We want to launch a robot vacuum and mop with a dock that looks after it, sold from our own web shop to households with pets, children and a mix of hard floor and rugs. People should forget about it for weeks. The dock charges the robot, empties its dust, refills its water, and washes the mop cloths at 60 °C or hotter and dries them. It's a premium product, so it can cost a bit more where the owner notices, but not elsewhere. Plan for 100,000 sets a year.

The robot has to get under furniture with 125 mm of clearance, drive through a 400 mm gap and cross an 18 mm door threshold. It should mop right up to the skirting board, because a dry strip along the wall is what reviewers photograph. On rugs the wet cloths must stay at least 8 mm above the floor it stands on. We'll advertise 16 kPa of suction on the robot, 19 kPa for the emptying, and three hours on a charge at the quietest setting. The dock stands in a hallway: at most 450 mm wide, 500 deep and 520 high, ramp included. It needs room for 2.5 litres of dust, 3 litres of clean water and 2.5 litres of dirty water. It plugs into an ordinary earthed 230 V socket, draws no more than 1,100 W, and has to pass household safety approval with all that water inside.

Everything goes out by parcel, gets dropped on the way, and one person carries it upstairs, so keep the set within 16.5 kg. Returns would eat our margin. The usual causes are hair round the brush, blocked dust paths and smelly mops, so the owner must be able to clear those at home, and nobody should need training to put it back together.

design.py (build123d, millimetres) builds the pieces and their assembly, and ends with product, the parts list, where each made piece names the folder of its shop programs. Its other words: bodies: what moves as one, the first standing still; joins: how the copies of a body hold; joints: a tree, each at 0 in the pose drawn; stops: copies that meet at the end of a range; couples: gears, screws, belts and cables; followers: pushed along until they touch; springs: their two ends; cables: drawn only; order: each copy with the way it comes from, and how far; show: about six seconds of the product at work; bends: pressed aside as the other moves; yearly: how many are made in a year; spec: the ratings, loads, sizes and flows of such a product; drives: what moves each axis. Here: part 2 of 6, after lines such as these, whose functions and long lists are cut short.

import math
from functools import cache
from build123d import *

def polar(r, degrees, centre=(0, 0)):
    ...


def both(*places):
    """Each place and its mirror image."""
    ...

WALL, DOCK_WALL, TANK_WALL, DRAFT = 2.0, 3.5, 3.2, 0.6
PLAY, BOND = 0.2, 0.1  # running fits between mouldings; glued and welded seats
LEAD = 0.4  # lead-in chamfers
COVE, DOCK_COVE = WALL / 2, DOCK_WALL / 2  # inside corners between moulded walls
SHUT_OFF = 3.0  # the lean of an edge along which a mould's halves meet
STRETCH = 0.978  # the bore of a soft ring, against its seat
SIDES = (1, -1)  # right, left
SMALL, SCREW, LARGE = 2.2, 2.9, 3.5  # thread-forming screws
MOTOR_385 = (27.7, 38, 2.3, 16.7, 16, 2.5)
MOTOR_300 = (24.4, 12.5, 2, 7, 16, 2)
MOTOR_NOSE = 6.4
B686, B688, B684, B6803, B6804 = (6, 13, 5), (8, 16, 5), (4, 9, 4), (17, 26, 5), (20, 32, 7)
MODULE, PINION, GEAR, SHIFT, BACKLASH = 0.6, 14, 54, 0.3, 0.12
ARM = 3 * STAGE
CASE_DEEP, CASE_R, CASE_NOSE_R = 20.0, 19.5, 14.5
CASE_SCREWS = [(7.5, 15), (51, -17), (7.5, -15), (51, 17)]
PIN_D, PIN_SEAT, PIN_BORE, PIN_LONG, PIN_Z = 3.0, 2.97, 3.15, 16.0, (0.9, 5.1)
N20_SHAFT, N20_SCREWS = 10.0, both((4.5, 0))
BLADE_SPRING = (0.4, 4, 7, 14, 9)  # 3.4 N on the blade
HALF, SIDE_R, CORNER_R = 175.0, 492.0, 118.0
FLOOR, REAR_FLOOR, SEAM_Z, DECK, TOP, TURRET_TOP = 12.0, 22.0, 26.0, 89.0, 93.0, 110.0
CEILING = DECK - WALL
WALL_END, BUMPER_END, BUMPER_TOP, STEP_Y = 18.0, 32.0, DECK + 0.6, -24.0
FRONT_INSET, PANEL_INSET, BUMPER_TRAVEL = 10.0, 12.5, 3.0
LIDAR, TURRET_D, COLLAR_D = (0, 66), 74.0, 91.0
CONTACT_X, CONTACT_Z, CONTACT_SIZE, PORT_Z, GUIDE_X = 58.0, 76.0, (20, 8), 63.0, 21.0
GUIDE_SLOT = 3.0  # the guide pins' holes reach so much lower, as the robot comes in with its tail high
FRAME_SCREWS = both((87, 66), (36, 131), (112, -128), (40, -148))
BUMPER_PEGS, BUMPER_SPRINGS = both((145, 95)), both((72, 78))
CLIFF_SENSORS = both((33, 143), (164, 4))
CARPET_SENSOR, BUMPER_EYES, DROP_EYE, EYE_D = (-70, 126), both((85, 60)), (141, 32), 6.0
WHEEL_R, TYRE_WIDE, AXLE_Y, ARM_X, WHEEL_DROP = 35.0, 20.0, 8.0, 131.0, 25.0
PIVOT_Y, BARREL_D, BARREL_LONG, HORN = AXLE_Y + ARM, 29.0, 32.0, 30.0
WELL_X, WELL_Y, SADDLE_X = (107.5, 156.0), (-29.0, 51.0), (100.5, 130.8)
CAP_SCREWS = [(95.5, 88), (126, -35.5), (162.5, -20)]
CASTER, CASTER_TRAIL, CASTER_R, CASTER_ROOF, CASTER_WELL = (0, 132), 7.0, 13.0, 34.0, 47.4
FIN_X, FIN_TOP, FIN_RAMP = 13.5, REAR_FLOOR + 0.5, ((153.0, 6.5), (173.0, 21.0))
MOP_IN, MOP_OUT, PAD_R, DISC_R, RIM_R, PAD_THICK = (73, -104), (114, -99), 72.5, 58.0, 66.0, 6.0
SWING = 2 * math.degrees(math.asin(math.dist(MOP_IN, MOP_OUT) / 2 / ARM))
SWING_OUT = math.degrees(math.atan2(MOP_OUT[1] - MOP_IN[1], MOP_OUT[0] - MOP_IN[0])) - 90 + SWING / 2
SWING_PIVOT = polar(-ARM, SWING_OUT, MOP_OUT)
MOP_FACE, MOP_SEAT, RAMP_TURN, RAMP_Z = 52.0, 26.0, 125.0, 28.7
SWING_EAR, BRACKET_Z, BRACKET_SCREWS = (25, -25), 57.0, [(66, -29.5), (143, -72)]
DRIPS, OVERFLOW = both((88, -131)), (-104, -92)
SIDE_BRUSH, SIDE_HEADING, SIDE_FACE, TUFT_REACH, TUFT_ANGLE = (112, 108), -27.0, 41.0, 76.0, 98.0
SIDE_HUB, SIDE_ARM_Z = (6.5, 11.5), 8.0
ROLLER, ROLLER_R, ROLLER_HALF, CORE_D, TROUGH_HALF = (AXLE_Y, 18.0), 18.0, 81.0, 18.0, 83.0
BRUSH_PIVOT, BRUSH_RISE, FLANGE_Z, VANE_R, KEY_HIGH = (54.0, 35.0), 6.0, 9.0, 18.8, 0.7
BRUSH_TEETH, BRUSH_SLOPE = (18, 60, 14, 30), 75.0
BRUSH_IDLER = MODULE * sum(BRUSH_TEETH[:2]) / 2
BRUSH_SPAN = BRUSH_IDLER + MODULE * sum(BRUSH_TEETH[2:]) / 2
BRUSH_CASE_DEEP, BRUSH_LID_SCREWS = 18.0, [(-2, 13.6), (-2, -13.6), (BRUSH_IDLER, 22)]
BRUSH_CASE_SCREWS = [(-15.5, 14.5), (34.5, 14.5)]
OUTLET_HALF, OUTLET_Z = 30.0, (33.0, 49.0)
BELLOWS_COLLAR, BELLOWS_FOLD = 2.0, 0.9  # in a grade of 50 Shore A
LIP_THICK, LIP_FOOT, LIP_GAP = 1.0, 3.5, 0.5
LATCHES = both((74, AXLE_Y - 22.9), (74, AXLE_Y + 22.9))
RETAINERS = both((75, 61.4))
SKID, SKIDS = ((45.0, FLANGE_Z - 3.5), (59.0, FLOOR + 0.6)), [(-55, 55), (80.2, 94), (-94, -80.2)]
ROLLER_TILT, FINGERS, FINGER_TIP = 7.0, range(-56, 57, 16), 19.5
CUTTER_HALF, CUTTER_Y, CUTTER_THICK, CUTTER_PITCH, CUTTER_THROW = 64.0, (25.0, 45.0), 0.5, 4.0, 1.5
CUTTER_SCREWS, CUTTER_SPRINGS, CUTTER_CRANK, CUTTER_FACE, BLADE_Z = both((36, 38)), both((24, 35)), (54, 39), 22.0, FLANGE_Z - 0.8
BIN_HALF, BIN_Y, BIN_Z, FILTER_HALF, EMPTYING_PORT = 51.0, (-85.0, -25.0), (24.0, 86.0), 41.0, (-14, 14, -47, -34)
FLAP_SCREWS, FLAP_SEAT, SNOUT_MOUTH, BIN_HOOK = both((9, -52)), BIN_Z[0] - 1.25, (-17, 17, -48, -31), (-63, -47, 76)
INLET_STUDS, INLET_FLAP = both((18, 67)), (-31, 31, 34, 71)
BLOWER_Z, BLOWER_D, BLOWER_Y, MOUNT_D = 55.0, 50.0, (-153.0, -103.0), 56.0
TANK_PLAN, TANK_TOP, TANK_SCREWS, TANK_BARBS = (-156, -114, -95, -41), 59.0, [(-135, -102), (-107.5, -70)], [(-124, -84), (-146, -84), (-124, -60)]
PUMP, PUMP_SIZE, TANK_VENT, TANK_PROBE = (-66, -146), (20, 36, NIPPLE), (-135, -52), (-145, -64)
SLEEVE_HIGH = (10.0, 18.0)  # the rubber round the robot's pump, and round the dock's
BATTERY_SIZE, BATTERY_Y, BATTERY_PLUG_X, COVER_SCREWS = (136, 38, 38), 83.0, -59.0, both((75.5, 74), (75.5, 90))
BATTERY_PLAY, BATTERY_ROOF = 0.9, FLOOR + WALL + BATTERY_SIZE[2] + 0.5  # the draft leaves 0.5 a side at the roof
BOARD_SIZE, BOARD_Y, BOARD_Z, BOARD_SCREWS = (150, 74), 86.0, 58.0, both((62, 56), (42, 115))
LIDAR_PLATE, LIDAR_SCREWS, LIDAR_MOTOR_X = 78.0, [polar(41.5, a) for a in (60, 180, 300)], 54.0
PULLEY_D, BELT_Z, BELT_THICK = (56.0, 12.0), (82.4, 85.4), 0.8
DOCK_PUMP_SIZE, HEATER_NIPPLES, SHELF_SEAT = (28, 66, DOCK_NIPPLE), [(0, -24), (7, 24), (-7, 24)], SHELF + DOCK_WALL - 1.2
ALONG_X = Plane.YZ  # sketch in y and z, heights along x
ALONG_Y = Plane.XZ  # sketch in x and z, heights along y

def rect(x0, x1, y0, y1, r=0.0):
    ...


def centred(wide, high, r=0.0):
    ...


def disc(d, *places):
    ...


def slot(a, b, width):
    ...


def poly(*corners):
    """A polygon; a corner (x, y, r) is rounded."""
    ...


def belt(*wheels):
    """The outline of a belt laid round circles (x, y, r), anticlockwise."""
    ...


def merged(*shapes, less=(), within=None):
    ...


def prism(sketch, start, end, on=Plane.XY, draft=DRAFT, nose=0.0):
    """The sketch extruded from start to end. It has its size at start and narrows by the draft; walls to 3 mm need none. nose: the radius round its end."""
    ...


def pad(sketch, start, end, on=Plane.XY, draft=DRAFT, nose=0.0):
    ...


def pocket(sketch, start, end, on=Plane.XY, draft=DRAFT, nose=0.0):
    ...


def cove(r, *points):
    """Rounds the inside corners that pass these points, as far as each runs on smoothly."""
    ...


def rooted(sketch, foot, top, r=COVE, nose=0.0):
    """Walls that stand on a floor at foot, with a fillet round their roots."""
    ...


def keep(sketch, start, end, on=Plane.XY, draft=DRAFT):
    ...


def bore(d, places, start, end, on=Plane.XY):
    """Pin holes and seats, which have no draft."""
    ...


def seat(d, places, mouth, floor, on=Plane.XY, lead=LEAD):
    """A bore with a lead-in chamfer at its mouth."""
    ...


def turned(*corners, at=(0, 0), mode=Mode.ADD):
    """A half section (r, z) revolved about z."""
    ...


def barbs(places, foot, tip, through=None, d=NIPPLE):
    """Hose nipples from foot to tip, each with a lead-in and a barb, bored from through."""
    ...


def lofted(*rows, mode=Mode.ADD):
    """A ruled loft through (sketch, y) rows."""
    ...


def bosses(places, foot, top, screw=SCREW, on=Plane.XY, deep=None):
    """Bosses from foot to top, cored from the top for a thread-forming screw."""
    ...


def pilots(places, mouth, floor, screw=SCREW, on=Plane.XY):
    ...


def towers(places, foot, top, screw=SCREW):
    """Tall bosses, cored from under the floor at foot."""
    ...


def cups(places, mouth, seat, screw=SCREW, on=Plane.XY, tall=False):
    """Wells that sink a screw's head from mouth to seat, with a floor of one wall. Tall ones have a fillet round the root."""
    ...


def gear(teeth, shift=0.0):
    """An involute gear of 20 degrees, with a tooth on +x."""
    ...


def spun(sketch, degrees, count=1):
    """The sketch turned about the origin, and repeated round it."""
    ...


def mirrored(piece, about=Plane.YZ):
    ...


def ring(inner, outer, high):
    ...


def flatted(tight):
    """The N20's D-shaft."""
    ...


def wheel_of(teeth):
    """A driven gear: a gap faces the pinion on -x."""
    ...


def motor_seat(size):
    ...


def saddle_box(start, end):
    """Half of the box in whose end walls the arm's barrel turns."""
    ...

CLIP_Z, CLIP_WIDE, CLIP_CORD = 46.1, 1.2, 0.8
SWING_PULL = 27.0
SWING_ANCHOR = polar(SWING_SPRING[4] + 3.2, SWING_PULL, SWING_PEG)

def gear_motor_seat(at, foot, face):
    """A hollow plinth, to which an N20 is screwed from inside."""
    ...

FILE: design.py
def make_side_brush():
    """A domed hub that rides over sills, and three arms, each with a groove for its tuft."""
    (head, top), z = SIDE_HUB, SIDE_ARM_Z
    with BuildPart() as p:
        turned((0, head), (2.9, head), (3, head - 1.7), (6, head - 1.7), (15, z), (14.9, top), (13.2, top), (13.1, z + 1.4), (4.9, head + 0.2), (4.8, top), (0, top))
        pad(spun(poly((14, -4.2), (38, -3.2), (38, 3.2), (14, 4.2)), TUFT_ANGLE, 3), z, z + 3)
        pocket(spun(rect(24, 39, -1.72, 1.72), TUFT_ANGLE, 3), z, z + 1.8)
        pocket(spun(rect(-2.6, 2.6, -2.6, 2.6), SIDE_HEADING), top, z)
        bore(SMALL + 0.3, [(0, 0)], head, z)
    return p.part


def bristle_tuft():
    """Its tip reaches below the floor, and bends on it."""
    low, high = SIDE_ARM_Z, SIDE_ARM_Z + 1.78
    with BuildPart() as p:
        pad(poly((24.1, -1.7), (39, -1.7), (TUFT_REACH, -3), (TUFT_REACH, -0.5), (52, 0), (TUFT_REACH, 0.5), (TUFT_REACH, 3), (39, 1.7), (24.1, 1.7)), -0.5, high, draft=0)
        keep(poly((24, low), (39, low), (TUFT_REACH, -0.5), (TUFT_REACH, 1.5), (39, high), (24, high)), -4, 4, ALONG_Y, 0)
    return p.part


# ---------------------------------------------------------------- main brush and hair cutter


def trough(r, foot):
    """The section of the roller's chamber: a round roof on walls that spread for draft."""
    return merged(belt((*ROLLER, r), (ROLLER[0], ROLLER[1] - 40, r + 0.8)), within=rect(-50, 60, foot, 60))


def outlet(inset):
    return rect(inset - OUTLET_HALF, OUTLET_HALF - inset, OUTLET_Z[0] + inset, OUTLET_Z[1] - inset, 4 - inset)


def brush_frame_reliefs():
    """What is cored from below: under the arms and their trunnions, under the stop tab, and under the guard's catches."""
    wedge = prism(poly((46, 8), (62, 8), (62, 30), (60, 30)), -99, 99, ALONG_X, 0) & prism(rect(-90, 90, 40, 61.5), 8, 31, draft=SHUT_OFF)
    reliefs = [wedge, prism(rect(93.4, 103, ROLLER[0] - 6.8, ROLLER[0] + 6.8), FLANGE_Z, FLOOR + WALL, draft=SHUT_OFF)]
    for s in SIDES:
        column = prism(rect(s * 70, s * 90, BRUSH_PIVOT[0] - 4.6, BRUSH_PIVOT[0] + 4.6), FLANGE_Z, BRUSH_PIVOT[1], draft=SHUT_OFF)
        reliefs.append(column & prism(rect(s * 60, s * (TROUGH_HALF - 2.75), 40, 70), FLANGE_Z, BRUSH_PIVOT[1] + 1))
    for x, edge in LATCHES:
        way = math.copysign(1, edge)
        reliefs.append(prism(rect(x - 9, x + 9, edge - way * 1.3, edge + way * 9), FLANGE_Z, 19) & prism(rect(x - 3.4, x + 3.4, edge - way * 9, edge + way * 3.4), FLANGE_Z, 19, draft=SHUT_OFF))
    return reliefs


BLADE_SEAT = BLADE_Z + CUTTER_THICK + BLADE_SPRING[4]


def make_brush_frame():
    """It floats on two trunnions. The gear case closes its left end, and the roller's end cap slides into its right end."""
    y, z, top = *ROLLER, FLANGE_Z + WALL
    with BuildPart() as p:
        pad(trough(ROLLER_R + 4, FLANGE_Z), -TROUGH_HALF, TROUGH_HALF + 3, ALONG_X, 0)
        keep(rect(-100, TROUGH_HALF + 2.3, -50, 60), FLANGE_Z, 45)
        pad(rect(-TROUGH_HALF, TROUGH_HALF + 2.3, -17, 47.6), FLANGE_Z, top)
        pad(rect(TROUGH_HALF, 94, y - 9, y + 9), FLANGE_Z, z + 9)
        pad(rect(93, 102, y - 6, y + 6), FLOOR + WALL, FLOOR + 2 * WALL)
        pad(rect(-OUTLET_HALF - 0.6, OUTLET_HALF + 0.6, -11, 6, 1), z + 7, OUTLET_Z[1] + 0.6)
        pad(outlet(0), -10, -17, ALONG_Y)
        for s in SIDES:
            pad(rect(s * (TROUGH_HALF - 3.4), s * (TROUGH_HALF - 0.1), y + 12, BRUSH_PIVOT[0] + 5), FLANGE_Z, BRUSH_PIVOT[1] + 4)
        add(brush_frame_reliefs(), mode=Mode.SUBTRACT)
        for s in SIDES:
            pad(disc(6, BRUSH_PIVOT), s * (TROUGH_HALF - 2), s * (TROUGH_HALF - 9.5), ALONG_X, 0)
        for place in BRUSH_CASE_SCREWS:
            pad(merged(belt((*place, 2.7), (place[0], 0, 2.9)), within=rect(-50, 60, FLANGE_Z, 60)), -TROUGH_HALF, 5.5 - TROUGH_HALF, ALONG_X, 0)
        gear_motor_seat(CUTTER_CRANK, FLANGE_Z, CUTTER_FACE)
        pad(disc(8, *CUTTER_SPRINGS), top, BLADE_SEAT + 1.6)
        pocket(disc(BLADE_SPRING[1] + 0.5, *CUTTER_SPRINGS), FLANGE_Z, BLADE_SEAT)
        add(prism(trough(ROLLER_R + 2, 0), -90, 90, ALONG_X, 0) & prism(rect(-100, TROUGH_HALF + 0.2, -50, 60), 0, 45), mode=Mode.SUBTRACT)
        pocket(rect(2 - OUTLET_HALF, OUTLET_HALF - 2, -8.6, 4), z + 6, OUTLET_Z[1] - 1.7)
        pocket(outlet(WALL), -17, -7.5, ALONG_Y)
        pocket(rect(85.3, 92, y - 7.1, y + 7.1), FLANGE_Z, z + 6.5)
        pocket(rect(82, 86, y - 3, y + 3), FLANGE_Z, z + 3)
        pilots(BRUSH_CASE_SCREWS, -TROUGH_HALF, 6 - TROUGH_HALF, SMALL, ALONG_X)
        pad(disc(5, *CUTTER_SCREWS), top, FLANGE_Z + 8)
        pad(disc(4.4, *CUTTER_SCREWS), FLANGE_Z, BLADE_Z)
        pilots(CUTTER_SCREWS, BLADE_Z, FLANGE_Z + 6.5, SMALL)
        for x, edge in LATCHES:
            way = math.copysign(1, edge)
            pad(rect(x - 2.8, x + 2.8, edge - way * 2.4, edge + way * 0.7), 19, 21)
    return p.part


def latch_prism(x, edge, near, far, top):
    """A strip across a hook of the guard, from near to far beyond the catch's edge. Its ends lean."""
    way, low = math.copysign(1, edge), SKID[0][1]
    return prism(rect(x - 9, x + 9, edge + way * near, edge + way * far), low, top) & prism(rect(x - 2.7, x + 2.7, edge - way * 1.2, edge + way * 9), low, top, draft=SHUT_OFF)


def latch_cores(top=20.7):
    """They reach through the guard to the barbs."""
    return [latch_prism(x, edge, -9, 1.15, top) for x, edge in LATCHES]


def guard_window(grow=0.0):
    """The roller's opening, with two finger notches in its rear edge."""
    y = ROLLER[0]
    return merged(rect(1 - ROLLER_HALF - grow, 1 + ROLLER_HALF + grow, y - 16 - grow, y + 16 + grow, 2 + grow), disc(16 + 2 * grow, *both((60, y - 13))))


def make_brush_guard():
    """It shuts the roller in, and its skids carry it over a sill. Its four hooks let go at 45 degrees, to 18 N in either finger notch."""
    (heel, low), (toe, high) = SKID
    with BuildPart() as p:
        pad(merged(rect(-TROUGH_HALF + 0.5, 94, -18, 47, 2), rect(SKIDS[2][0], -80, 40, 47, 1)), low, FLANGE_Z)
        for x0, x1 in SKIDS:
            pad(poly((heel, low), (toe, high), (toe - 0.05, high + 1.2), (toe - 2, high + 1.2), (47.8, FLANGE_Z - 0.1), (heel, FLANGE_Z - 0.1)), x0 + 0.1, x1 - 0.1, ALONG_X, 0)
        pocket(poly((heel, low), (toe, low), (toe, high)), -95, 95, ALONG_X, 0)
        pocket(rect(-TROUGH_HALF + 2, 92.3, -16.4, 45.6), FLANGE_Z, low + WALL)
        pocket(rect(SKIDS[2][0] + 1.6, -TROUGH_HALF + 0.5, 41.6, 45.6), FLANGE_Z, low + WALL)
        pocket(guard_window(), low, low + WALL)
        bore(5, CUTTER_SCREWS, low, low + WALL)
        for x, edge in LATCHES:
            way = math.copysign(1, edge)
            add(latch_prism(x, edge, 0.8, 2.7, 24.5))
            pad(poly((edge + way * 1.2, 20.7), (edge + way * 0.1, 21.8), (edge + way * 0.1, 22.2), (edge + way * 1.2, 24.4)), x - 1.7, x + 1.7, ALONG_X, 0)
        add(latch_cores(), mode=Mode.SUBTRACT)
    return p.part


def make_guard_lip():
    """Moulded onto the guard behind the roller. It stops the grit that the vanes throw back, and folds away on a sill."""
    low, behind = SKID[0][1], rect(3 - ROLLER_HALF, ROLLER_HALF - 3, STEP_Y, ROLLER[0])
    with BuildPart() as p:
        for wide, end in ((LIP_FOOT, low - LIP_THICK), (LIP_THICK, LIP_GAP)):
            pad(merged(guard_window(wide), within=behind), low, end)
        pocket(guard_window(), low, 0, draft=-DRAFT)
    return p.part


def brush_case_outline(inset=0.0):
    return merged(belt((0, 0, 13.6 - inset), (BRUSH_IDLER, 0, 21.4 - inset)), disc(24.6 - 2 * inset, (BRUSH_SPAN, 0)))


def in_brush_train(y, z):
    """A point of the robot's section, in the brush train's own plane."""
    return tuple(BRUSH_TRAIN.to_local_coords(Vector(0, y, z)))[:2]


BRUSH_TRAIN = Plane((-TROUGH_HALF, *polar(BRUSH_SPAN, BRUSH_SLOPE, ROLLER)), x_dir=(0, *polar(-1, BRUSH_SLOPE)), z_dir=(-1, 0, 0))


def make_brush_case():
    ears = [in_brush_train(*place) for place in BRUSH_CASE_SCREWS]
    with BuildPart() as p:
        pad(merged(brush_case_outline(-0.2), disc(5.6, *BRUSH_LID_SCREWS)), 0, BRUSH_CASE_DEEP)
        end_wall = poly(*[in_brush_train(*c) for c in ((-18.5, FLANGE_Z), (37.5, FLANGE_Z), (37.5, 19), (22, 40), (-6, 40), (-18.5, 22))])
        add(prism(end_wall, 0, 2 * WALL) & prism(disc(200), 0, WALL))
        pocket(merged(brush_case_outline(WALL - 0.2), less=[disc(5, *BRUSH_LID_SCREWS)]), BRUSH_CASE_DEEP, WALL)
        pilots(BRUSH_LID_SCREWS, BRUSH_CASE_DEEP, BRUSH_CASE_DEEP - 9.5, SMALL)
        motor_seat(MOTOR_385)
        pad(merged(disc(22, (BRUSH_SPAN, 0)), disc(6, (BRUSH_IDLER, 0))), WALL, 6.1)
        seat(B688[1] - 0.05, [(BRUSH_SPAN, 0)], 6.1, 1)
        bore(B688[1] - 3, [(BRUSH_SPAN, 0)], 1, 0)
        seat(PIN_SEAT, [(BRUSH_IDLER, 0)], 6.1, 3)
        bore(SMALL + 0.3, ears, 0, WALL)
    return p.part


def make_brush_case_lid():
    with BuildPart() as p:
        pad(merged(brush_case_outline(), disc(5.2, *BRUSH_LID_SCREWS)), BRUSH_CASE_DEEP, BRUSH_CASE_DEEP + WALL)
        pocket(disc(9), BRUSH_CASE_DEEP, BRUSH_CASE_DEEP + 0.5)  # clears the pinion's gate
        pad(disc(6, (BRUSH_IDLER, 0)), BRUSH_CASE_DEEP, 17)
        seat(PIN_D + 0.05, [(BRUSH_IDLER, 0)], 17, 19.05)
        bore(SMALL + 0.3, BRUSH_LID_SCREWS, BRUSH_CASE_DEEP, BRUSH_CASE_DEEP + WALL)
    return p.part


def make_brush_idler():
    with BuildPart() as p:
        pad(gear(BRUSH_TEETH[2], SHIFT), 6.3, 12.8, draft=0)
        pad(wheel_of(BRUSH_TEETH[1]), 12.8, 16.8, draft=0)
        pocket(merged(disc(30), less=[disc(7)]), 16.8, 14.8)
        bore(PIN_BORE, [(0, 0)], 6.3, 16.8)
    return p.part


def make_roller_gear():
    """Its square end drives the roller, and tapers so that the roller can be tilted out by hand."""
    with BuildPart() as p:
        pad(wheel_of(BRUSH_TEETH[3]), 6.5, 11.5, draft=0)
        pad(disc(10.4), 6.5, 6)
        pad(disc(B688[0] + 0.05), 6, 1, draft=0)
        pad(disc(7.8), 1, -1.8)
        pad(centred(5.4, 5.4), -1.8, -4)
        pad(centred(5.4, 5.4), -4, -8.5, draft=ROLLER_TILT + 1)
        pocket(merged(disc(13), less=[disc(8)]), 11.5, 8.7)
        pocket(disc(3.4), 11.5, -1)
    return p.part


def roller_keys(play):
    return spun(rect(CORE_D / 2 - 1, CORE_D / 2 + KEY_HIGH + play, -0.9 - play, 0.9 + play), 0, 4)


def roller_bore():
    return merged(disc(CORE_D * STRETCH), roller_keys(0.05))


def make_roller_core():
    """A ribbed bar along z, keyed into the sleeve, with a square socket at its driven end and a seat for the stub pin at the other."""
    with BuildPart() as p:
        r = CORE_D / 2
        pad(disc(CORE_D), -ROLLER_HALF, ROLLER_HALF, draft=0)
        keep(poly(*[(s * y, s * (ROLLER_HALF - abs(y) / 50)) for s in SIDES for y in (-10, 0, 10)]), -10, 10, ALONG_X, 0)
        pitch = (ROLLER_HALF - 1.2) / 3
        cells = merged(*[rect(s * 0.95, s * (r + 2), k * pitch + 1.05, (k + 1) * pitch - 1.05, 1.4) for k in range(-3, 3) for s in SIDES])
        for s in SIDES:
            pocket(cells, s * (r + 1), s * WALL / 2, ALONG_Y, nose=COVE)
        pad(roller_keys(0), 3 - ROLLER_HALF, ROLLER_HALF - 3, draft=0)
        for way in SIDES:
            turned((r - 1.3, way * (ROLLER_HALF + 0.1)), (r + 2, way * (ROLLER_HALF + 0.1)), (r + 2, way * (ROLLER_HALF - 7)), mode=Mode.SUBTRACT)
        turned((0, ROLLER_HALF - 1), (5.3, ROLLER_HALF - 1), (5.3, ROLLER_HALF - 8), (2.5, ROLLER_HALF - 9.6), (0, ROLLER_HALF - 9.6))
        turned((0, -ROLLER_HALF), (4, -ROLLER_HALF), (4, 11 - ROLLER_HALF), (2, 12.2 - ROLLER_HALF), (0, 12.2 - ROLLER_HALF))
        pocket(rect(-2.8, 2.8, -2.8, 2.8), ROLLER_HALF + 0.1, ROLLER_HALF - 7.2)
        seat(3.95, [(0, 0)], -ROLLER_HALF, 10 - ROLLER_HALF)
    return p.part


def make_roller_sleeve():
    """Four chevron vanes bend on the floor, and sweep to the rear and toward the middle. They are slit for the comb's fingers."""
    end = ROLLER_HALF - 2
    with BuildPart() as p:
        vane = prism(poly((3.9, 1 - end), (-2.1, 0), (3.9, end - 1), (2.1, end - 1), (-3.9, 0), (2.1, 1 - end)), CORE_D / 2, VANE_R + 1, ALONG_X)
        add([vane.rotate(Axis.Z, 90 * k) for k in range(4)])
        pad(disc(CORE_D + 4), -end, end, draft=0)
        keep(disc(2 * VANE_R), -end - 1, end + 1, draft=0)
        for z in FINGERS:
            turned((14.3, z - 1.4), (20, z - 1.8), (20, z + 1.8), (14.3, z + 1.4), mode=Mode.SUBTRACT)
        pocket(roller_bore(), -ROLLER_HALF, ROLLER_HALF, draft=0)
    return p.part


def make_roller_cap():
    """It carries the roller's bearing, and stands on the guard."""
    with BuildPart() as p:
        pad(rect(ROLLER[0] - 6.9, ROLLER[0] + 6.9, FLANGE_Z - 1.5, ROLLER[1] + 6.4, 1.5), 85.6, 91.7, ALONG_X)
        seat(B684[1] - 0.05, [ROLLER], 85.6, 89.8, ALONG_X, 0.3)
        bore(6.5, [ROLLER], 89.8, 91.7, ALONG_X)
        pocket(rect(ROLLER[0] - 5, ROLLER[0] + 5, 9.2, 11.8), 85.6, 89.8, ALONG_X)
    return p.part


def make_pivot_retainer():
    with BuildPart() as p:
        pad(rect(-3.2, 3.2, -11.4, 3.6, 1.5), 0, WALL)
        bore(SCREW + 0.4, [(0, 0)], 0, WALL)
    return p.part


def make_bellows():
    """Its lip slides on the bin's face as the frame floats. The collar grips the outlet, and the folds are thin enough for the frame to sink by its own weight."""
    with BuildPart() as p:
        for collar, grow, mode in ((BELLOWS_COLLAR, BELLOWS_COLLAR, Mode.ADD), (0, BELLOWS_COLLAR - BELLOWS_FOLD, Mode.SUBTRACT)):
            lip = rect(-OUTLET_HALF - 2.5 - grow, OUTLET_HALF + 2.5 + grow, OUTLET_Z[0] - 3 - grow, OUTLET_Z[1] + 3 + grow, 6 + grow)
            rows = ((outlet(0.35 - collar), -13), (outlet(0.35 - collar), -17.5), (lip, -20.5), (outlet(-0.5 - grow), -23), (lip, BIN_Y[1] - 1.1))
            lofted(*rows, mode=mode)
    return p.part


def cutter_outline(half, fingers=()):
    """A strip with teeth toward the roller; those at fingers are long."""
    root = CUTTER_Y[0] + 3
    middles = [(k + 0.5) * CUTTER_PITCH - half for k in range(round(2 * half / CUTTER_PITCH))]
    tips = [(x, FINGER_TIP if x in fingers else CUTTER_Y[0]) for x in middles]
    teeth = [corner for x, tip in tips for corner in ((x - 1.5, root), (x - 0.5, tip), (x + 0.5, tip), (x + 1.5, root))]
    return [(-half, CUTTER_Y[0] + 3), *teeth, (half, CUTTER_Y[0] + 3), (half, CUTTER_Y[1]), (-half, CUTTER_Y[1])]


BLADE_SLOTS = [((x - CUTTER_THROW - 0.1, y), (x + CUTTER_THROW + 0.1, y), 4.6) for x, y in CUTTER_SCREWS] + [((CUTTER_CRANK[0], CUTTER_CRANK[1] - CUTTER_THROW - 0.2), (CUTTER_CRANK[0], CUTTER_CRANK[1] + CUTTER_THROW + 0.2), 3.15)]
COMB_HOLES = [(place, SMALL + 0.3) for place in CUTTER_SCREWS] + [(CUTTER_CRANK, 7)]
BEVEL = 15.0


def make_cutter_blade():
    with BuildPart() as p:
        pad(merged(poly(*cutter_outline(CUTTER_HALF)), less=[slot(*s) for s in BLADE_SLOTS]), 0, CUTTER_THICK)
        pocket(poly((CUTTER_Y[0], 0.1), polar(3, BEVEL, (CUTTER_Y[0], 0.1)), (CUTTER_Y[0], 2)), -70, 70, ALONG_X, 0)
    return p.part


def make_cutter_comb():
    """Its fingers reach 3.7 mm into the vanes. Docked, the roller runs backward: they scoop the wound hair and lead it into the teeth."""
    with BuildPart() as p:
        pad(merged(poly(*cutter_outline(CUTTER_HALF + 2, FINGERS)), less=[disc(d, place) for place, d in COMB_HOLES]), 0, CUTTER_THICK)
    return p.part


def make_cutter_eccentric():
    with BuildPart() as p:
        pad(disc(7.4), FLANGE_Z + PLAY, 18 - PLAY)
        pad(disc(3, (0, CUTTER_THROW)), FLANGE_Z + PLAY, BLADE_Z - 0.4)
        pocket(flatted(0.08), 18, CUTTER_FACE - N20_SHAFT - 0.5, draft=0)
    return p.part


# ---------------------------------------------------------------- bin, blower and water


def bin_plan(inset=0.0):
    return rect(inset - BIN_HALF, BIN_HALF - inset, BIN_Y[0] + inset, BIN_Y[1] - inset, 5 - inset)


def bin_inlet():
    """The inlet, and the holes for its flap's studs."""
    return merged(rect(2 - OUTLET_HALF, OUTLET_HALF - 2, OUTLET_Z[0] + 4, OUTLET_Z[1] + 2, 3), disc(3, *INLET_STUDS))


def bin_hooks(x0, x1, inset=0.0):
    """A strip on each side of the bin, from x0 to x1 beyond its wall."""
    return merged(*[rect(s * (BIN_HALF + x0), s * (BIN_HALF + x1), BIN_HOOK[0] + inset, BIN_HOOK[1] - inset) for s in SIDES])


def filter_window(rear):
    return prism(rect(3 - FILTER_HALF, FILTER_HALF - 3, rear, BIN_Y[0] + 4), BIN_Z[1], BIN_Z[0] + WALL + 8)


def make_bin():
    floor = BIN_Z[0] + WALL
    with BuildPart() as p:
        pad(bin_plan(), BIN_Z[1], BIN_Z[0], nose=WALL)
        pocket(bin_plan(WALL), BIN_Z[1], floor, nose=COVE)
        add(filter_window(BIN_Y[0] - 2), mode=Mode.SUBTRACT)
        pad(merged(*[rect(s * (FILTER_HALF - 3), s * (BIN_HALF - 1.2), BIN_Y[0] + 14.3, BIN_Y[0] + 16.9) for s in SIDES]), floor, BIN_Z[1] - 12)
        pad(merged(*[rect(s * (FILTER_HALF + 0.02), s * (FILTER_HALF + 2.2), BIN_Y[0] + 1.5, BIN_Y[0] + 15.5) for s in SIDES]), floor, BIN_Z[1] - 30)
        wall, rib = BIN_HALF - WALL - 0.4, FILTER_HALF + 2
        cove(COVE, *both(*[(x, BIN_Y[0] + y, floor + 15) for x, y in ((wall, 16.7), (wall, 14.5), (rib, 14.5), (rib, 2.5))]))
        pocket(bin_inlet(), BIN_Y[1] + 1, BIN_Y[1] - 3.5, ALONG_Y, 0)
        pocket(rect(*EMPTYING_PORT, 2), BIN_Z[0], floor)
        pad(disc(5.2, *FLAP_SCREWS), floor, floor + 5.5)
        pad(disc(4, *FLAP_SCREWS), BIN_Z[0], FLAP_SEAT)
        pilots(FLAP_SCREWS, FLAP_SEAT, floor + 4, SMALL)
        pad(bin_hooks(-1, 0.95, -0.5), BIN_Z[1], BIN_HOOK[2])
    return p.part


def bin_hook_cores():
    """They reach through the lid to the barbs."""
    top, catch = BIN_Z[1] + WALL, BIN_HOOK[2] - PLAY
    return prism(bin_hooks(-0.6, 9, 0.1), top, catch, draft=SHUT_OFF) & prism(bin_hooks(-9, 1.45, -3), top, catch)

def make_bin_lid():
    """Two dishes give a grip, and two hooks carry the bin by its ledges. A tongue completes the face that the duct's gasket seals on."""
    with BuildPart() as p:
        pad(bin_plan(), BIN_Z[1], BIN_Z[1] + WALL)
        pad(merged(bin_plan(WALL + 0.15), less=[bin_plan(WALL + 1.6), rect(-FILTER_HALF - 0.5, FILTER_HALF + 0.5, BIN_Y[0], BIN_Y[0] + 15.5)]), BIN_Z[1], BIN_Z[1] - 3)
        pad(rect(3.1 - FILTER_HALF, FILTER_HALF - 3.1, BIN_Y[0], BIN_Y[0] + WALL), BIN_Z[1], DUCT_MOUTH[1][3] - 1)
        for s in SIDES:
            pad(rect(s * 6, s * 32, -62, -36, 7), BIN_Z[1], BIN_Z[1] - 11)
            pocket(rect(s * 8, s * 30, -60, -38, 5), BIN_Z[1] + WALL, BIN_Z[1] - 9)
        catch = BIN_HOOK[2] - PLAY
        pad(bin_hooks(-1, 3, -2), BIN_Z[1], BIN_Z[1] + WALL)
        pad(bin_hooks(1.1, 3), BIN_Z[1], catch - 4)
        add(bin_hook_cores(), mode=Mode.SUBTRACT)
        for s in SIDES:
            barb = [(s * (BIN_HALF + x), catch + z) for x, z in ((1.5, 0), (0.2, 0), (0.2, -0.5), (1.3, -3), (1.5, -3))]
            pad(poly(*barb), BIN_HOOK[0] + 0.8, BIN_HOOK[1] - 0.8, ALONG_Y, 0)
    return p.part


FLAP_OUTLINE = (EMPTYING_PORT[0] - 2, EMPTYING_PORT[1] + 2, FLAP_SCREWS[0][1] - 5, EMPTYING_PORT[3] + 2)


def make_bin_flap():
    """The dock's suction bends it open."""
    with BuildPart() as p:
        pad(merged(rect(*FLAP_OUTLINE, 2), less=[disc(4.1, *FLAP_SCREWS)]), 0, 1.5)
    return p.part


def make_inlet_flap():
    """It hangs inside the bin on two pull-through studs, z pointing into the bin. The blower's air lifts it, and it falls shut on the dirt."""
    with BuildPart() as p:
        pad(rect(*INLET_FLAP, 3), 0, 0.8)
        for place in INLET_STUDS:
            turned((0, 0), (1.55, 0), (1.55, -WALL), (1.95, -WALL - 0.1), (1.2, -WALL - 1), (0, -WALL - 1), at=place)
    return p.part


def pleated_filter():
    with BuildPart() as p:
        pad(rect(-FILTER_HALF, FILTER_HALF, BIN_Z[0] + WALL, BIN_Z[1] - 0.1), BIN_Y[0] + 2.7, BIN_Y[0] + 14.3, ALONG_Y, 0)
        fillet(p.edges().filter_by(Axis.X).group_by(Axis.Z)[0], COVE)
        pocket(merged(*[poly((x - 2, BIN_Y[0] + 14.4), (x, BIN_Y[0] + 5), (x + 2, BIN_Y[0] + 14.4)) for x in range(-35, 36, 5)]), BIN_Z[0] + 6, BIN_Z[1] - 4, draft=0)
    return p.part


DUCT_MOUTH = ((-FILTER_HALF - 2, FILTER_HALF + 2, 29, 85), (-FILTER_HALF + 3, FILTER_HALF - 3, 34, 80))
DUCT_FACE = Plane(Pos(0, BIN_Y[0] - 2, BIN_Z[1]) * Rot(90 + DRAFT, 0, 0) * Pos(0, -BIN_Z[1]))


def make_duct_gasket():
    with BuildPart() as p:
        pad(merged(rect(*DUCT_MOUTH[0], 6), less=[rect(*DUCT_MOUTH[1], 4)]), 0, 3)
    return p.part


def make_blower_duct():
    """A flat plenum behind the filter, with a spigot into the blower's mount. Its face leans with the bin's, so that the gasket is squeezed evenly."""
    front = BIN_Y[0] - 2
    with BuildPart() as p:
        pad(rect(*DUCT_MOUTH[0], 6), front + 1, front - WALL, ALONG_Y)
        split(bisect_by=DUCT_FACE, keep=Keep.TOP)
        x0, x1, z0, z1 = DUCT_MOUTH[1]
        pad(rect(x0 - 1.8, x1 + 1.8, z0 - 1.8, z1 + 1.8, 6), front, front - 10, ALONG_Y)
        pad(disc(36.1, (0, BLOWER_Z)), front - 10, BLOWER_Y[1] + PLAY, ALONG_Y)
        pocket(rect(*DUCT_MOUTH[1], 4), front + 1, front - 8, ALONG_Y)
        pocket(disc(32.4, (0, BLOWER_Z)), front - 8, BLOWER_Y[1], ALONG_Y)
    return p.part


def make_blower_mount(d=BLOWER_D, outer=MOUNT_D, throat=36.0, bead=0.0, edge=()):
    with BuildPart() as p:
        throat, d = throat * STRETCH, d * STRETCH
        turned((throat / 2, -4), (outer / 2, -4, *edge), (outer / 2, 10), (d / 2, 10), (d / 2, 0), (throat / 2, 0))
        if bead:
            turned((d / 2 - 6, -4), (d / 2 - 5.3, -4 - bead), (d / 2 - 4.7, -4 - bead), (d / 2 - 4, -4))
    return p.part


def blower(d, long):
    """A through-flow suction motor: inlet at z = 0, outlet slots at the far end."""
    with BuildPart() as p:
        pad(disc(d), 0, long, draft=0)
        bore(0.5 * d, [(0, 0)], 0, 0.3 * long)
        pocket(merged(disc(0.68 * d), less=[disc(0.4 * d), spun(rect(0, d, -1.5, 1.5), 0, 6)]), long, 0.25 * long, draft=0)
    return p.part


def tank_plan(inset=0.0):
    x0, x1, y0, y1 = TANK_PLAN
    return rect(x0 + inset, x1 - inset, y0 + inset, y1 - inset, 6 - inset)


def make_water_tank():
    with BuildPart() as p:
        pad(tank_plan(), TANK_TOP, REAR_FLOOR + WALL + PLAY)
        pocket(tank_plan(1.6), TANK_TOP, REAR_FLOOR + WALL + 1.8)
    return p.part


def make_water_tank_lid():
    """Welded on. One nipple carries the pickup tube, one fills the tank, and one is its overflow."""
    with BuildPart() as p:
        pad(merged(tank_plan(), slot(TANK_SCREWS[0], (TANK_SCREWS[0][0], -90), 9), slot(TANK_SCREWS[1], (-120, TANK_SCREWS[1][1]), 9)), TANK_TOP, TANK_TOP + WALL)
        pad(merged(tank_plan(1.6), less=[tank_plan(2.9)]), TANK_TOP, TANK_TOP - 1.5)
        pad(disc(6.4, TANK_BARBS[0]), TANK_TOP, REAR_FLOOR + 7)
        pocket(disc(3.4, TANK_BARBS[0]), REAR_FLOOR + 7, TANK_TOP)
        barbs(TANK_BARBS, TANK_TOP + WALL, TANK_TOP + WALL + 8, TANK_TOP)
        bore(4, [TANK_VENT, TANK_PROBE], TANK_TOP, TANK_TOP + WALL)
        bore(SCREW + 0.4, TANK_SCREWS, TANK_TOP, TANK_TOP + WALL)
    return p.part


def water_probe():
    """Two pins in a rubber plug, which the water bridges when the tank is full."""
    with BuildPart() as p:
        turned((0, -WALL - 1), (2.1, -WALL - 1), (2.1, 0), (3.5, 0), (3.5, 3), (0, 3))
        pad(disc(0.8, *both((1, 0))), -WALL - 1, -WALL - 5, draft=0)
    return p.part


def overflow_valve():
    """A duckbill in the floor, over the left pad."""
    with BuildPart() as p:
        turned((0.8, -WALL), (3.1, -WALL), (3.1, 0), (4.5, 0), (4.5, 4), (0.8, 4))
        barbs([(0, 0)], 4, 12, 4)
    return p.part


def pump_ports(d, at=(0, 0)):
    return [(at[0] + x, at[1] + y) for x, y in ((-d / 4, 0), (d / 4, 0), (0, d / 3))]


def make_pump_sleeve(d=DOCK_PUMP_SIZE[0], high=SLEEVE_HIGH[1]):
    """A length of rubber tube, squeezed by a quarter between a pump and its socket."""
    return ring(d - 0.5, d + 3.5, high)


def make_dosing_sleeve():
    return make_pump_sleeve(PUMP_SIZE[0], SLEEVE_HIGH[0])


def pump(d, long, nipple, ports):
    """A motor with a pump head, and its nipples on top."""
    with BuildPart() as p:
        pad(disc(d), 0, 0.6 * long, draft=0)
        pad(disc(d + 3), 0.6 * long, long, draft=0)
        barbs(pump_ports(d)[:ports], long, long + 7, long - 4, nipple)
    return p.part


# ---------------------------------------------------------------- lidar


def make_lidar_base():
    """It hangs under the deck, on the screws of the turret cap."""
    top = LIDAR_PLATE + WALL
    with BuildPart() as p:
        pad(merged(belt((0, 0, 33), (LIDAR_MOTOR_X, 0, 14)), *[slot((0, 0), place, 13) for place in LIDAR_SCREWS]), LIDAR_PLATE, top)
        pad(disc(10, *LIDAR_SCREWS), top, CEILING)
        pocket(disc(6.8, *LIDAR_SCREWS), CEILING, top)
        bore(SCREW + 0.4, LIDAR_SCREWS, LIDAR_PLATE, top)
        pad(disc(B6804[1] + 4), LIDAR_PLATE, top - B6804[2] - 3)
        pocket(disc(B6804[1] + 0.08), top, top - B6804[2], draft=0.7)
        turned((0, top - 2 * LEAD), (B6804[1] / 2 - LEAD, top - 2 * LEAD), (B6804[1] / 2 + LEAD, top), (0, top), mode=Mode.SUBTRACT)
        bore(B6804[1] - 3, [(0, 0)], top - B6804[2], top - B6804[2] - 1)
        bore(5, [(0, 0)], top - B6804[2] - 3, top)
        bore(MOTOR_NOSE + 0.1, [(LIDAR_MOTOR_X, 0)], LIDAR_PLATE, top)
        bore(MOTOR_300[5] + 0.2, [(LIDAR_MOTOR_X, s * MOTOR_300[4] / 2) for s in SIDES], LIDAR_PLATE, top)
    return p.part


def make_lidar_rotor():
    """Pulley and drum in one. The teeth under its rim are the index ring, and the one short tooth is its zero."""
    foot = LIDAR_PLATE + WALL
    with BuildPart() as p:
        r = PULLEY_D[0] / 2
        turned((8.2, foot - B6804[2]), (9.6, foot - B6804[2]), (9.98, foot - B6804[2] + LEAD), (10.045, foot), (11.7, foot), (11.8, 86), (r - 1.8, 86), (r - 1.7, foot + 1.6), (r - 0.03, foot + 1.6), (r + 0.03, 86), (32, 86), (31.8, 103.5), (30.2, 103.5), (30, 88), (8, 88))
        pocket(merged(spun(rect(r - 2.5, r + 1, -2, 2), 0, 15), rect(r - 2.8, r + 1, 0, 5.5)), foot + 1.6, foot + 2.3)
        pocket(merged(rect(-22, -7, 18, 34), rect(6, 21, 18, 34)), 103.5, TOP)
    return p.part


def lidar_head():
    """Laser and receiver on their board."""
    with BuildPart() as p:
        pad(rect(-20, 20, -12, 17, 3), 88, 102, draft=0)
        pad(disc(9, (-14, 97.5), (13.5, 97.5)), 17, 24, ALONG_Y, 0)
        bore(5, [(-14, 97.5), (13.5, 97.5)], 24, 23, ALONG_Y)
    return p.part


def make_lidar_pulley():
    with BuildPart() as p:
        turned((0.97, BELT_Z[0] - 0.7), (7, BELT_Z[0] - 0.7), (7, BELT_Z[0] - 0.05), (PULLEY_D[1] / 2, BELT_Z[0] - 0.05), (PULLEY_D[1] / 2, 85.8), (4.4, 85.8), (4.3, 83.2), (2.4, 83.2), (2.3, 85), (0.97, 85))
    return p.part


def lidar_belt():
    with BuildPart() as p:
        run = lambda grow: belt((0, 0, PULLEY_D[0] / 2 + grow), (LIDAR_MOTOR_X, 0, PULLEY_D[1] / 2 + grow))
        pad(merged(run(BELT_THICK), less=[run(0.01)]), *BELT_Z)
    return p.part


def turret_window():
    """The room between the collar and the lid."""
    r = TURRET_D / 2
    with BuildPart() as p:
        turned((0, DECK), (r + 0.5, DECK), (r + 0.5, DECK + 1.6), (r, 103), (0, 103))
    return p.part


def make_turret_cap():
    """A lid on four posts, over a dished collar that is flush with the top. Its spigot keeps the rotor in when the robot is turned over."""
    r, collar = TURRET_D / 2, COLLAR_D / 2
    with BuildPart() as p:
        turned((0, TURRET_TOP - WALL), (r - 2.1, TURRET_TOP - WALL), (r - 2, 103), (r, 103), (r - 0.1, TURRET_TOP, 0.8), (0, TURRET_TOP))
        turned((r + 0.5, DECK), (collar, DECK), (collar - 0.05, TOP - 0.2), (collar - 1, TOP - 0.2), (r + 2.5, DECK + 1.6), (r + 0.5, DECK + 1.6))
        add(prism(spun(rect(r - 1.9, r + 1, -2.2, 2.2), 50, 4), 103, DECK) & turret_window())
        pad(spun(rect(r - 0.4, r + 1.9, -1.9, 1.9), 50, 4), DECK, 104)
        bosses(LIDAR_SCREWS, DECK + 0.5, LIDAR_PLATE + WALL)
        pad(merged(disc(6.4), less=[disc(3.8)]), TURRET_TOP - WALL, 102.6)
    return p.part


# ---------------------------------------------------------------- the robot's body


@cache
def plan(inset=0.0):
    """The robot's outline, drawn in by inset."""
    with BuildSketch() as s:
        for k in range(4):
            with Locations(polar(HALF - SIDE_R, 90 * k)):
                Circle(SIDE_R - inset, mode=Mode.INTERSECT if k else Mode.ADD)
        fillet(s.vertices().filter_by(lambda v: min(abs(v.X), abs(v.Y)) > 1), CORNER_R - inset)
    return s.sketch


def flank(across, inset=0.0):
    """How far out a flat arc of the outline lies, so far from its middle."""
    return HALF - SIDE_R + math.sqrt((SIDE_R - inset) ** 2 - across**2)


def band(outer, inner, y0=-200.0, y1=200.0):
    return merged(plan(outer), less=[plan(inner)], within=rect(-200, 200, y0, y1))


CORNER = (math.sqrt(2 * (SIDE_R - CORNER_R) ** 2 - (SIDE_R - HALF) ** 2) - (SIDE_R - HALF)) / 2
STRIP_SCREWS = both((flank(50, 4), 50), polar(CORNER_R - 4, 45, (CORNER, CORNER)), (60, flank(60, 4)))
STRIP_Z = (REAR_FLOOR + 1.3, SEAM_Z - 0.3)
MOP_FRAMES = [Plane((s * SWING_PIVOT[0], SWING_PIVOT[1], MOP_FACE), x_dir=(*polar(1, heading), 0), z_dir=(0, 0, -1)) for s, heading in ((1, SWING_OUT), (-1, 180 - SWING_OUT + SWING))]
SIDE_FRAME = Plane((*polar(-ARM, SIDE_HEADING, SIDE_BRUSH), SIDE_FACE), x_dir=(*polar(1, SIDE_HEADING), 0), z_dir=(0, 0, -1))
WHEEL_FRAMES = [Plane((s * ARM_X, PIVOT_Y, WHEEL_R), x_dir=(0, *polar(-1, WHEEL_DROP)), z_dir=(s, 0, 0)) for s in SIDES]


def sump(inset):
    """The plan of the chassis's low floor."""
    x, rear, shoulder = WELL_X[1] + WALL - inset, STEP_Y + inset, WALL_END + inset
    return poly((-200, 200), (-200, shoulder), (-x, shoulder), (-x, rear), (x, rear), (x, shoulder), (200, shoulder), (200, 200))


def wheel_bay():
    """What the right wheel module adds to the chassis, and what it takes away."""
    x0, x1, y0, y1, low = *WELL_X, *WELL_Y, prism(sump(WALL - 0.5), FLOOR, CEILING, draft=0)
    foot = merged(rect(x0 - WALL, x1 + WALL, y0 - WALL, y1 - 12.2), rect(x0 - WALL, SADDLE_X[1] - 0.5, 0, y1 + WALL), rect(SADDLE_X[0] + 0.2, SADDLE_X[1] - 0.2, y1 + 1.2, PIVOT_Y + 17.1))
    with BuildPart() as walls:
        add(rooted(foot, FLOOR + WALL, FLOOR + 2 * WALL) & low)
        add(rooted(foot, REAR_FLOOR + WALL, REAR_FLOOR + 2 * WALL) - low)
        pad(rect(x0 - WALL - 0.2, x1 + WALL + 0.2, y0 - WALL - 0.2, STEP_Y + 1), REAR_FLOOR + 0.5, WHEEL_R)
        pad(merged(rect(x0 - WALL - 0.2, x1 + WALL + 0.2, STEP_Y + 0.5, y1 - 12), rect(x0 - WALL - 0.2, SADDLE_X[1] - 0.3, 0, y1 + WALL)), FLOOR + 0.5, WHEEL_R)
        saddle_box(FLOOR + 0.5, WHEEL_R)
        pad(rect(ARM_X + CASE_DEEP + WALL, ARM_X + CASE_DEEP + 2 * WALL + 0.3, PIVOT_Y + 2.2, PIVOT_Y + 8.6), FLOOR + 4, WHEEL_R + 3)
    with BuildPart() as room:
        pad(merged(rect(x0 - 0.2, x1 + 0.2, y0 - 0.2, y1), rect(ARM_X - 0.3, x1 + 0.2, y1 - 5, PIVOT_Y - 2.7)), WHEEL_R + 0.1, FLOOR - 1)
        pad(merged(rect(ARM_X + 12, ARM_X + CASE_DEEP + WALL + 0.15, y1, PIVOT_Y + 9), rect(ARM_X + 12, x1 + 0.1, y1, PIVOT_Y + 2.1)), SEAM_Z, FLOOR - 1)
    return walls.part, room.part


def sill_fins():
    """Two fins ahead of the caster's well lift the nose onto a threshold, whose edge then meets the caster well under its axle."""
    (heel, low), (toe, high) = FIN_RAMP
    with BuildPart() as p:
        pad(merged(*[rect(s * FIN_X - WALL / 2, s * FIN_X + WALL / 2, CASTER[1], toe) for s in SIDES]), FIN_TOP, low)
        pocket(poly((heel, low), (toe, low), (toe, high)), -HALF, HALF, ALONG_X, 0)
        pocket(disc(CASTER_WELL, CASTER), FLOOR, low, draft=-DRAFT)
    return p.part


def make_chassis():
    floor, rear = FLOOR + WALL, REAR_FLOOR + WALL
    x1, bx, by = WELL_X[1], BATTERY_SIZE[0] / 2 + BATTERY_PLAY, BATTERY_SIZE[1] / 2 + BATTERY_PLAY
    bowl = prism(plan(FRONT_INSET), REAR_FLOOR - 1, FLOOR, draft=57) + prism(plan(FRONT_INSET), REAR_FLOOR - 1, REAR_FLOOR + 1)
    with BuildPart() as p:
        # Floor: low at the front, with a chamfer for thresholds, and raised over the mops
        pad(merged(plan(), within=rect(-200, 200, -200, WALL_END)), REAR_FLOOR, rear)
        pad(band(0, 3.9, y1=WALL_END), rear, SEAM_Z)
        pad(band(2.3, 3.9, y1=WALL_END - 3), SEAM_Z, SEAM_Z + 2.5)
        add(bowl & prism(sump(0), rear, FLOOR))
        hollow = prism(plan(FRONT_INSET + WALL), REAR_FLOOR + 0.4, floor, draft=57) + prism(plan(FRONT_INSET + WALL), REAR_FLOOR + 0.4, REAR_FLOOR + 3)
        add(hollow & prism(sump(WALL), rear + 1, floor), mode=Mode.SUBTRACT)
        cove(COVE, (0, STEP_Y, REAR_FLOOR), *both((x1 + WALL, 0, REAR_FLOOR)))
        cove(COVE, (0, STEP_Y + WALL, floor))
        # Wheel bays, and the posts of the bumper and the camera, trimmed to the chamfer
        walls, room = wheel_bay()
        above = prism(plan(FRONT_INSET + 1), REAR_FLOOR - 0.3, FLOOR, draft=57) + prism(plan(FRONT_INSET + 1), REAR_FLOOR - 0.3, 90, draft=0)
        posts = [prism(disc(7, *BUMPER_PEGS), floor, REAR_FLOOR + 1), prism(disc(4, *BUMPER_PEGS), REAR_FLOOR, SEAM_Z + 1)]
        for s in SIDES:
            posts.append(prism(merged(rect(s * 40.5, s * 47, 154.5, 162.2), less=[rect(s * 39, s * 44.4, 157.5, 159.6)]), floor, 50))
        for solid in (walls, mirrored(walls), *posts):
            add(solid & above)
        add([room, mirrored(room)], mode=Mode.SUBTRACT)
        towers([(s * CAP_SCREWS[0][0], CAP_SCREWS[0][1]) for s in SIDES], FLOOR, WHEEL_R)
        bosses(both(*CAP_SCREWS[1:]), rear, WHEEL_R)
        # Main brush: opening, and the saddles of its trunnions
        pocket(poly((-105.4, STEP_Y + WALL + 0.3), (95.5, STEP_Y + WALL + 0.3), (95.5, 50), (-105.4, 50)), FLOOR, floor + COVE)
        pocket(merged(*[rect(x0 - 0.6, x1 + 0.6, 49, SKID[1][0] + 0.5) for x0, x1 in SKIDS]), FLOOR, floor)
        for x, y in RETAINERS:
            pad(rect(x - 2.6, x + 2.6, BRUSH_PIVOT[0] - 3.9, BRUSH_PIVOT[0] + 6), floor - 0.5, BRUSH_PIVOT[1] + 3.2)
            pocket(belt((*BRUSH_PIVOT, 3.1), (BRUSH_PIVOT[0], BRUSH_PIVOT[1] + 6, 3.2)), x - 4, x + 4, ALONG_X, 0)
        towers(RETAINERS, FLOOR, BRUSH_PIVOT[1] + 3.2)
        # Battery well, open from below, with a recess for its cover
        pad(rect(-bx - WALL, bx + WALL, BATTERY_Y - by - WALL, BATTERY_Y + by + WALL, 4), FLOOR + 0.5, BATTERY_ROOF + WALL, nose=COVE + WALL)
        pad(rect(-82, 82, BATTERY_Y - by + 3, BATTERY_Y + by + 1, 3), floor, floor + WALL)
        pad(disc(5.2, *COVER_SCREWS), floor, floor + 8)
        pilots(COVER_SCREWS, floor, floor + 6.5, SMALL)
        pocket(rect(-bx, bx, BATTERY_Y - by, BATTERY_Y + by, 1.8), FLOOR, BATTERY_ROOF, nose=COVE)
        pocket(cover_plan(-PLAY), FLOOR, floor)
        pocket(centred(10, 10, 2).moved(Pos(BATTERY_PLUG_X, BATTERY_Y)), BATTERY_ROOF - 0.3, BATTERY_ROOF + 2.7)
        # Caster well, trimmed to the chamfer
        add(prism(disc(CASTER_WELL + 2 * WALL, CASTER), FLOOR + 0.5, CASTER_ROOF + WALL, nose=COVE + WALL) & above)
        add(sill_fins() - above)
        pad(disc(9.6, CASTER), CASTER_ROOF, CLIP_Z - 0.1)
        pocket(disc(CASTER_WELL, CASTER), FLOOR, CASTER_ROOF, nose=COVE)
        seat(5 + PLAY, [CASTER], CASTER_ROOF, CLIP_Z, lead=0.6)
        # Side brush and left mop: each gearbox is held by two of its own screws
        for frame, mouth in ((SIDE_FRAME, FLOOR), (MOP_FRAMES[1], REAR_FLOOR)):
            cups([tuple(frame.from_local_coords(c)) for c in CASE_SCREWS[:2]], mouth, frame.origin.Z - CASE_DEEP - 2 * WALL, SMALL)
        bore(11.4, [SIDE_BRUSH], FLOOR, floor)
        bore(B6803[0] + 1.2, [(-MOP_IN[0], MOP_IN[1])], REAR_FLOOR, rear)
        # Mop swing: slot, pivot, spring anchor and bracket posts
        pocket(merged(disc(2 * ARM + B6803[0] + 1.2, SWING_PIVOT), less=[disc(2 * ARM - B6803[0] - 1.2, SWING_PIVOT)], within=poly(SWING_PIVOT, polar(90, SWING_OUT - SWING - 9, SWING_PIVOT), polar(90, SWING_OUT + 9, SWING_PIVOT))), REAR_FLOOR, rear)
        pad(disc(9, SWING_PIVOT), rear, MOP_FACE - CASE_DEEP - 5)
        seat(3.97, [SWING_PIVOT], MOP_FACE - CASE_DEEP - 5, REAR_FLOOR + 1)
        pad(disc(3.4, SWING_ANCHOR), rear, 41)
        pad(spun(rect(-3.6, 3.6, -0.9, 0.9), SWING_PULL, 4).moved(Pos(*SWING_ANCHOR)), rear, 32.8)
        for heading, way in ((SWING_OUT, 1), (SWING_OUT - SWING, -1)):
            pad(disc(4, polar(B6803[1] / 2 + 4, heading + way * 90, polar(ARM, heading, SWING_PIVOT))), rear, rear + 3)
        towers(BRACKET_SCREWS, REAR_FLOOR, BRACKET_Z)
        # Bin well and blower saddles
        well = merged(rect(-BIN_HALF - 3, BIN_HALF + 3, BIN_Y[0] - 3, BIN_Y[1] + 2.8, 7), less=[bin_plan(-0.2), rect(-OUTLET_HALF - 6, OUTLET_HALF + 6, -30, 0), rect(-FILTER_HALF - 3, FILTER_HALF + 3, -99, -80)])
        add(rooted(well, rear, CEILING - PLAY) & prism(rect(-99, 99, -99, STEP_Y + WALL - 0.1), FLOOR, CEILING, draft=0))
        pocket(bin_hooks(-1, 5, -3), CEILING, BIN_HOOK[2] - 6)
        for y in (BLOWER_Y[0] + 3, BLOWER_Y[1] - 3):
            add(rooted(rect(-30.5, 30.5, y - 1.4, y + 1.4), rear, BLOWER_Z - 6) - prism(disc(MOUNT_D - 0.04, (0, BLOWER_Z)), y - 2, y + 2, ALONG_Y, 0))
        add(rooted(rect(-14, 14, BLOWER_Y[0] - 6, BLOWER_Y[0] - 4.02), rear, BLOWER_Z - 20))
        ribs = [rect(s * 39.3, s * 40.7, -168, BIN_Y[0] - 2) for s in SIDES] + [rect(-40, 40, y - 0.7, y + 0.7) for y in (-136, -120)] + [rect(40, 110, -141.7, -140.3)]
        add(rooted(merged(*ribs), rear, rear + 4, 0.7))
        # Emptying snout: it shrouds the bin's flap, and the dock's boot seals on its underside
        pad(rect(-19, 19, FLAP_OUTLINE[2] - 3, -40, 4), REAR_FLOOR, REAR_FLOOR - 4)
        pad(rect(-22.5, 22.5, -53.5, -26, 5), REAR_FLOOR, FLOOR)
        pocket(rect(SNOUT_MOUTH[0], SNOUT_MOUTH[1], FLAP_OUTLINE[2] - 1, -40, 2), rear, REAR_FLOOR - 2.3)
        pocket(rect(-20.5, 20.5, -51.5, -28, 3), rear, floor)
        pocket(rect(*SNOUT_MOUTH, 2), floor, FLOOR)
        # Water: tank posts, pump socket and the nipples over the pads
        towers(TANK_SCREWS, REAR_FLOOR, TANK_TOP)
        add(rooted(disc(PUMP_SIZE[0] + 7, PUMP), rear, rear + SLEEVE_HIGH[0]))
        pocket(disc(PUMP_SIZE[0] + 3, PUMP), rear, rear + SLEEVE_HIGH[0], draft=-DRAFT)
        barbs(DRIPS, rear, rear + 8, REAR_FLOOR)
        bore(6, [OVERFLOW], REAR_FLOOR, rear)
        # Sensor windows, board posts and the wells of the frame's screws
        for x, y in CLIFF_SENSORS:
            pocket(rect(x - 2.5, x + 2.5, y - 4, y + 4, 1), FLOOR if y > WALL_END else REAR_FLOOR, floor if y > WALL_END else rear)
        bore(10, [CARPET_SENSOR], FLOOR, floor)
        towers(BOARD_SCREWS, FLOOR, BOARD_Z)
        cups([c for c in FRAME_SCREWS if c[1] > 0], FLOOR, CEILING - 14, tall=True)
        cups([c for c in FRAME_SCREWS if c[1] < 0], REAR_FLOOR, CEILING - 14, tall=True)
    return p.part


def cover_plan(inset=0.0):
    half, reach = (size / 2 + BATTERY_PLAY + 0.8 - inset for size in BATTERY_SIZE[:2])
    return merged(rect(-half, half, BATTERY_Y - reach, BATTERY_Y + reach, 2.4 - inset), rect(-80 + inset, 80 - inset, BATTERY_Y - 14 + inset, BATTERY_Y + 17 - inset, 2))


def make_bottom_cover():
    with BuildPart() as p:
        pad(cover_plan(), FLOOR, FLOOR + WALL)
        bore(SMALL + 0.3, COVER_SCREWS, FLOOR, FLOOR + WALL)
    return p.part


def rear_windows():
    """Slits for the contacts' legs, infrared window, refill port, the holes for the dock's guide pins, and the exhaust slots."""
    w, h = CONTACT_SIZE
    slots = [slot((s * x, 38), (s * (x + 9), 66), 2.2) for x in range(72, 98, 5) for s in SIDES]
    contacts = [rect(x - w / 2 - 0.2, x + w / 2 + 0.2, z + s * (h / 2 - 1.5), z + s * (h / 2 + 0.1)) for x, z in both((CONTACT_X, CONTACT_Z)) for s in SIDES]
    return merged(*contacts, rect(-16, 16, CONTACT_Z - 4, CONTACT_Z + 4, 2), disc(11, (0, PORT_Z)), *[slot((x, z), (x, z - GUIDE_SLOT), 8) for x, z in both((GUIDE_X, PORT_Z))], *slots)


def contact_seats():
    w, h = CONTACT_SIZE
    return merged(*[rect(x - w / 2 - 0.2, x + w / 2 + 0.2, z - h / 2 - 0.1, z + h / 2 + 0.1) for x, z in both((CONTACT_X, CONTACT_Z))])


def contact_recesses():
    """They let the dock's contacts reach the robot's."""
    return merged(*[centred(CONTACT_SIZE[0] + 6, CONTACT_SIZE[1] + 3, 1.5).moved(Pos(*place)) for place in both((CONTACT_X, CONTACT_Z))])
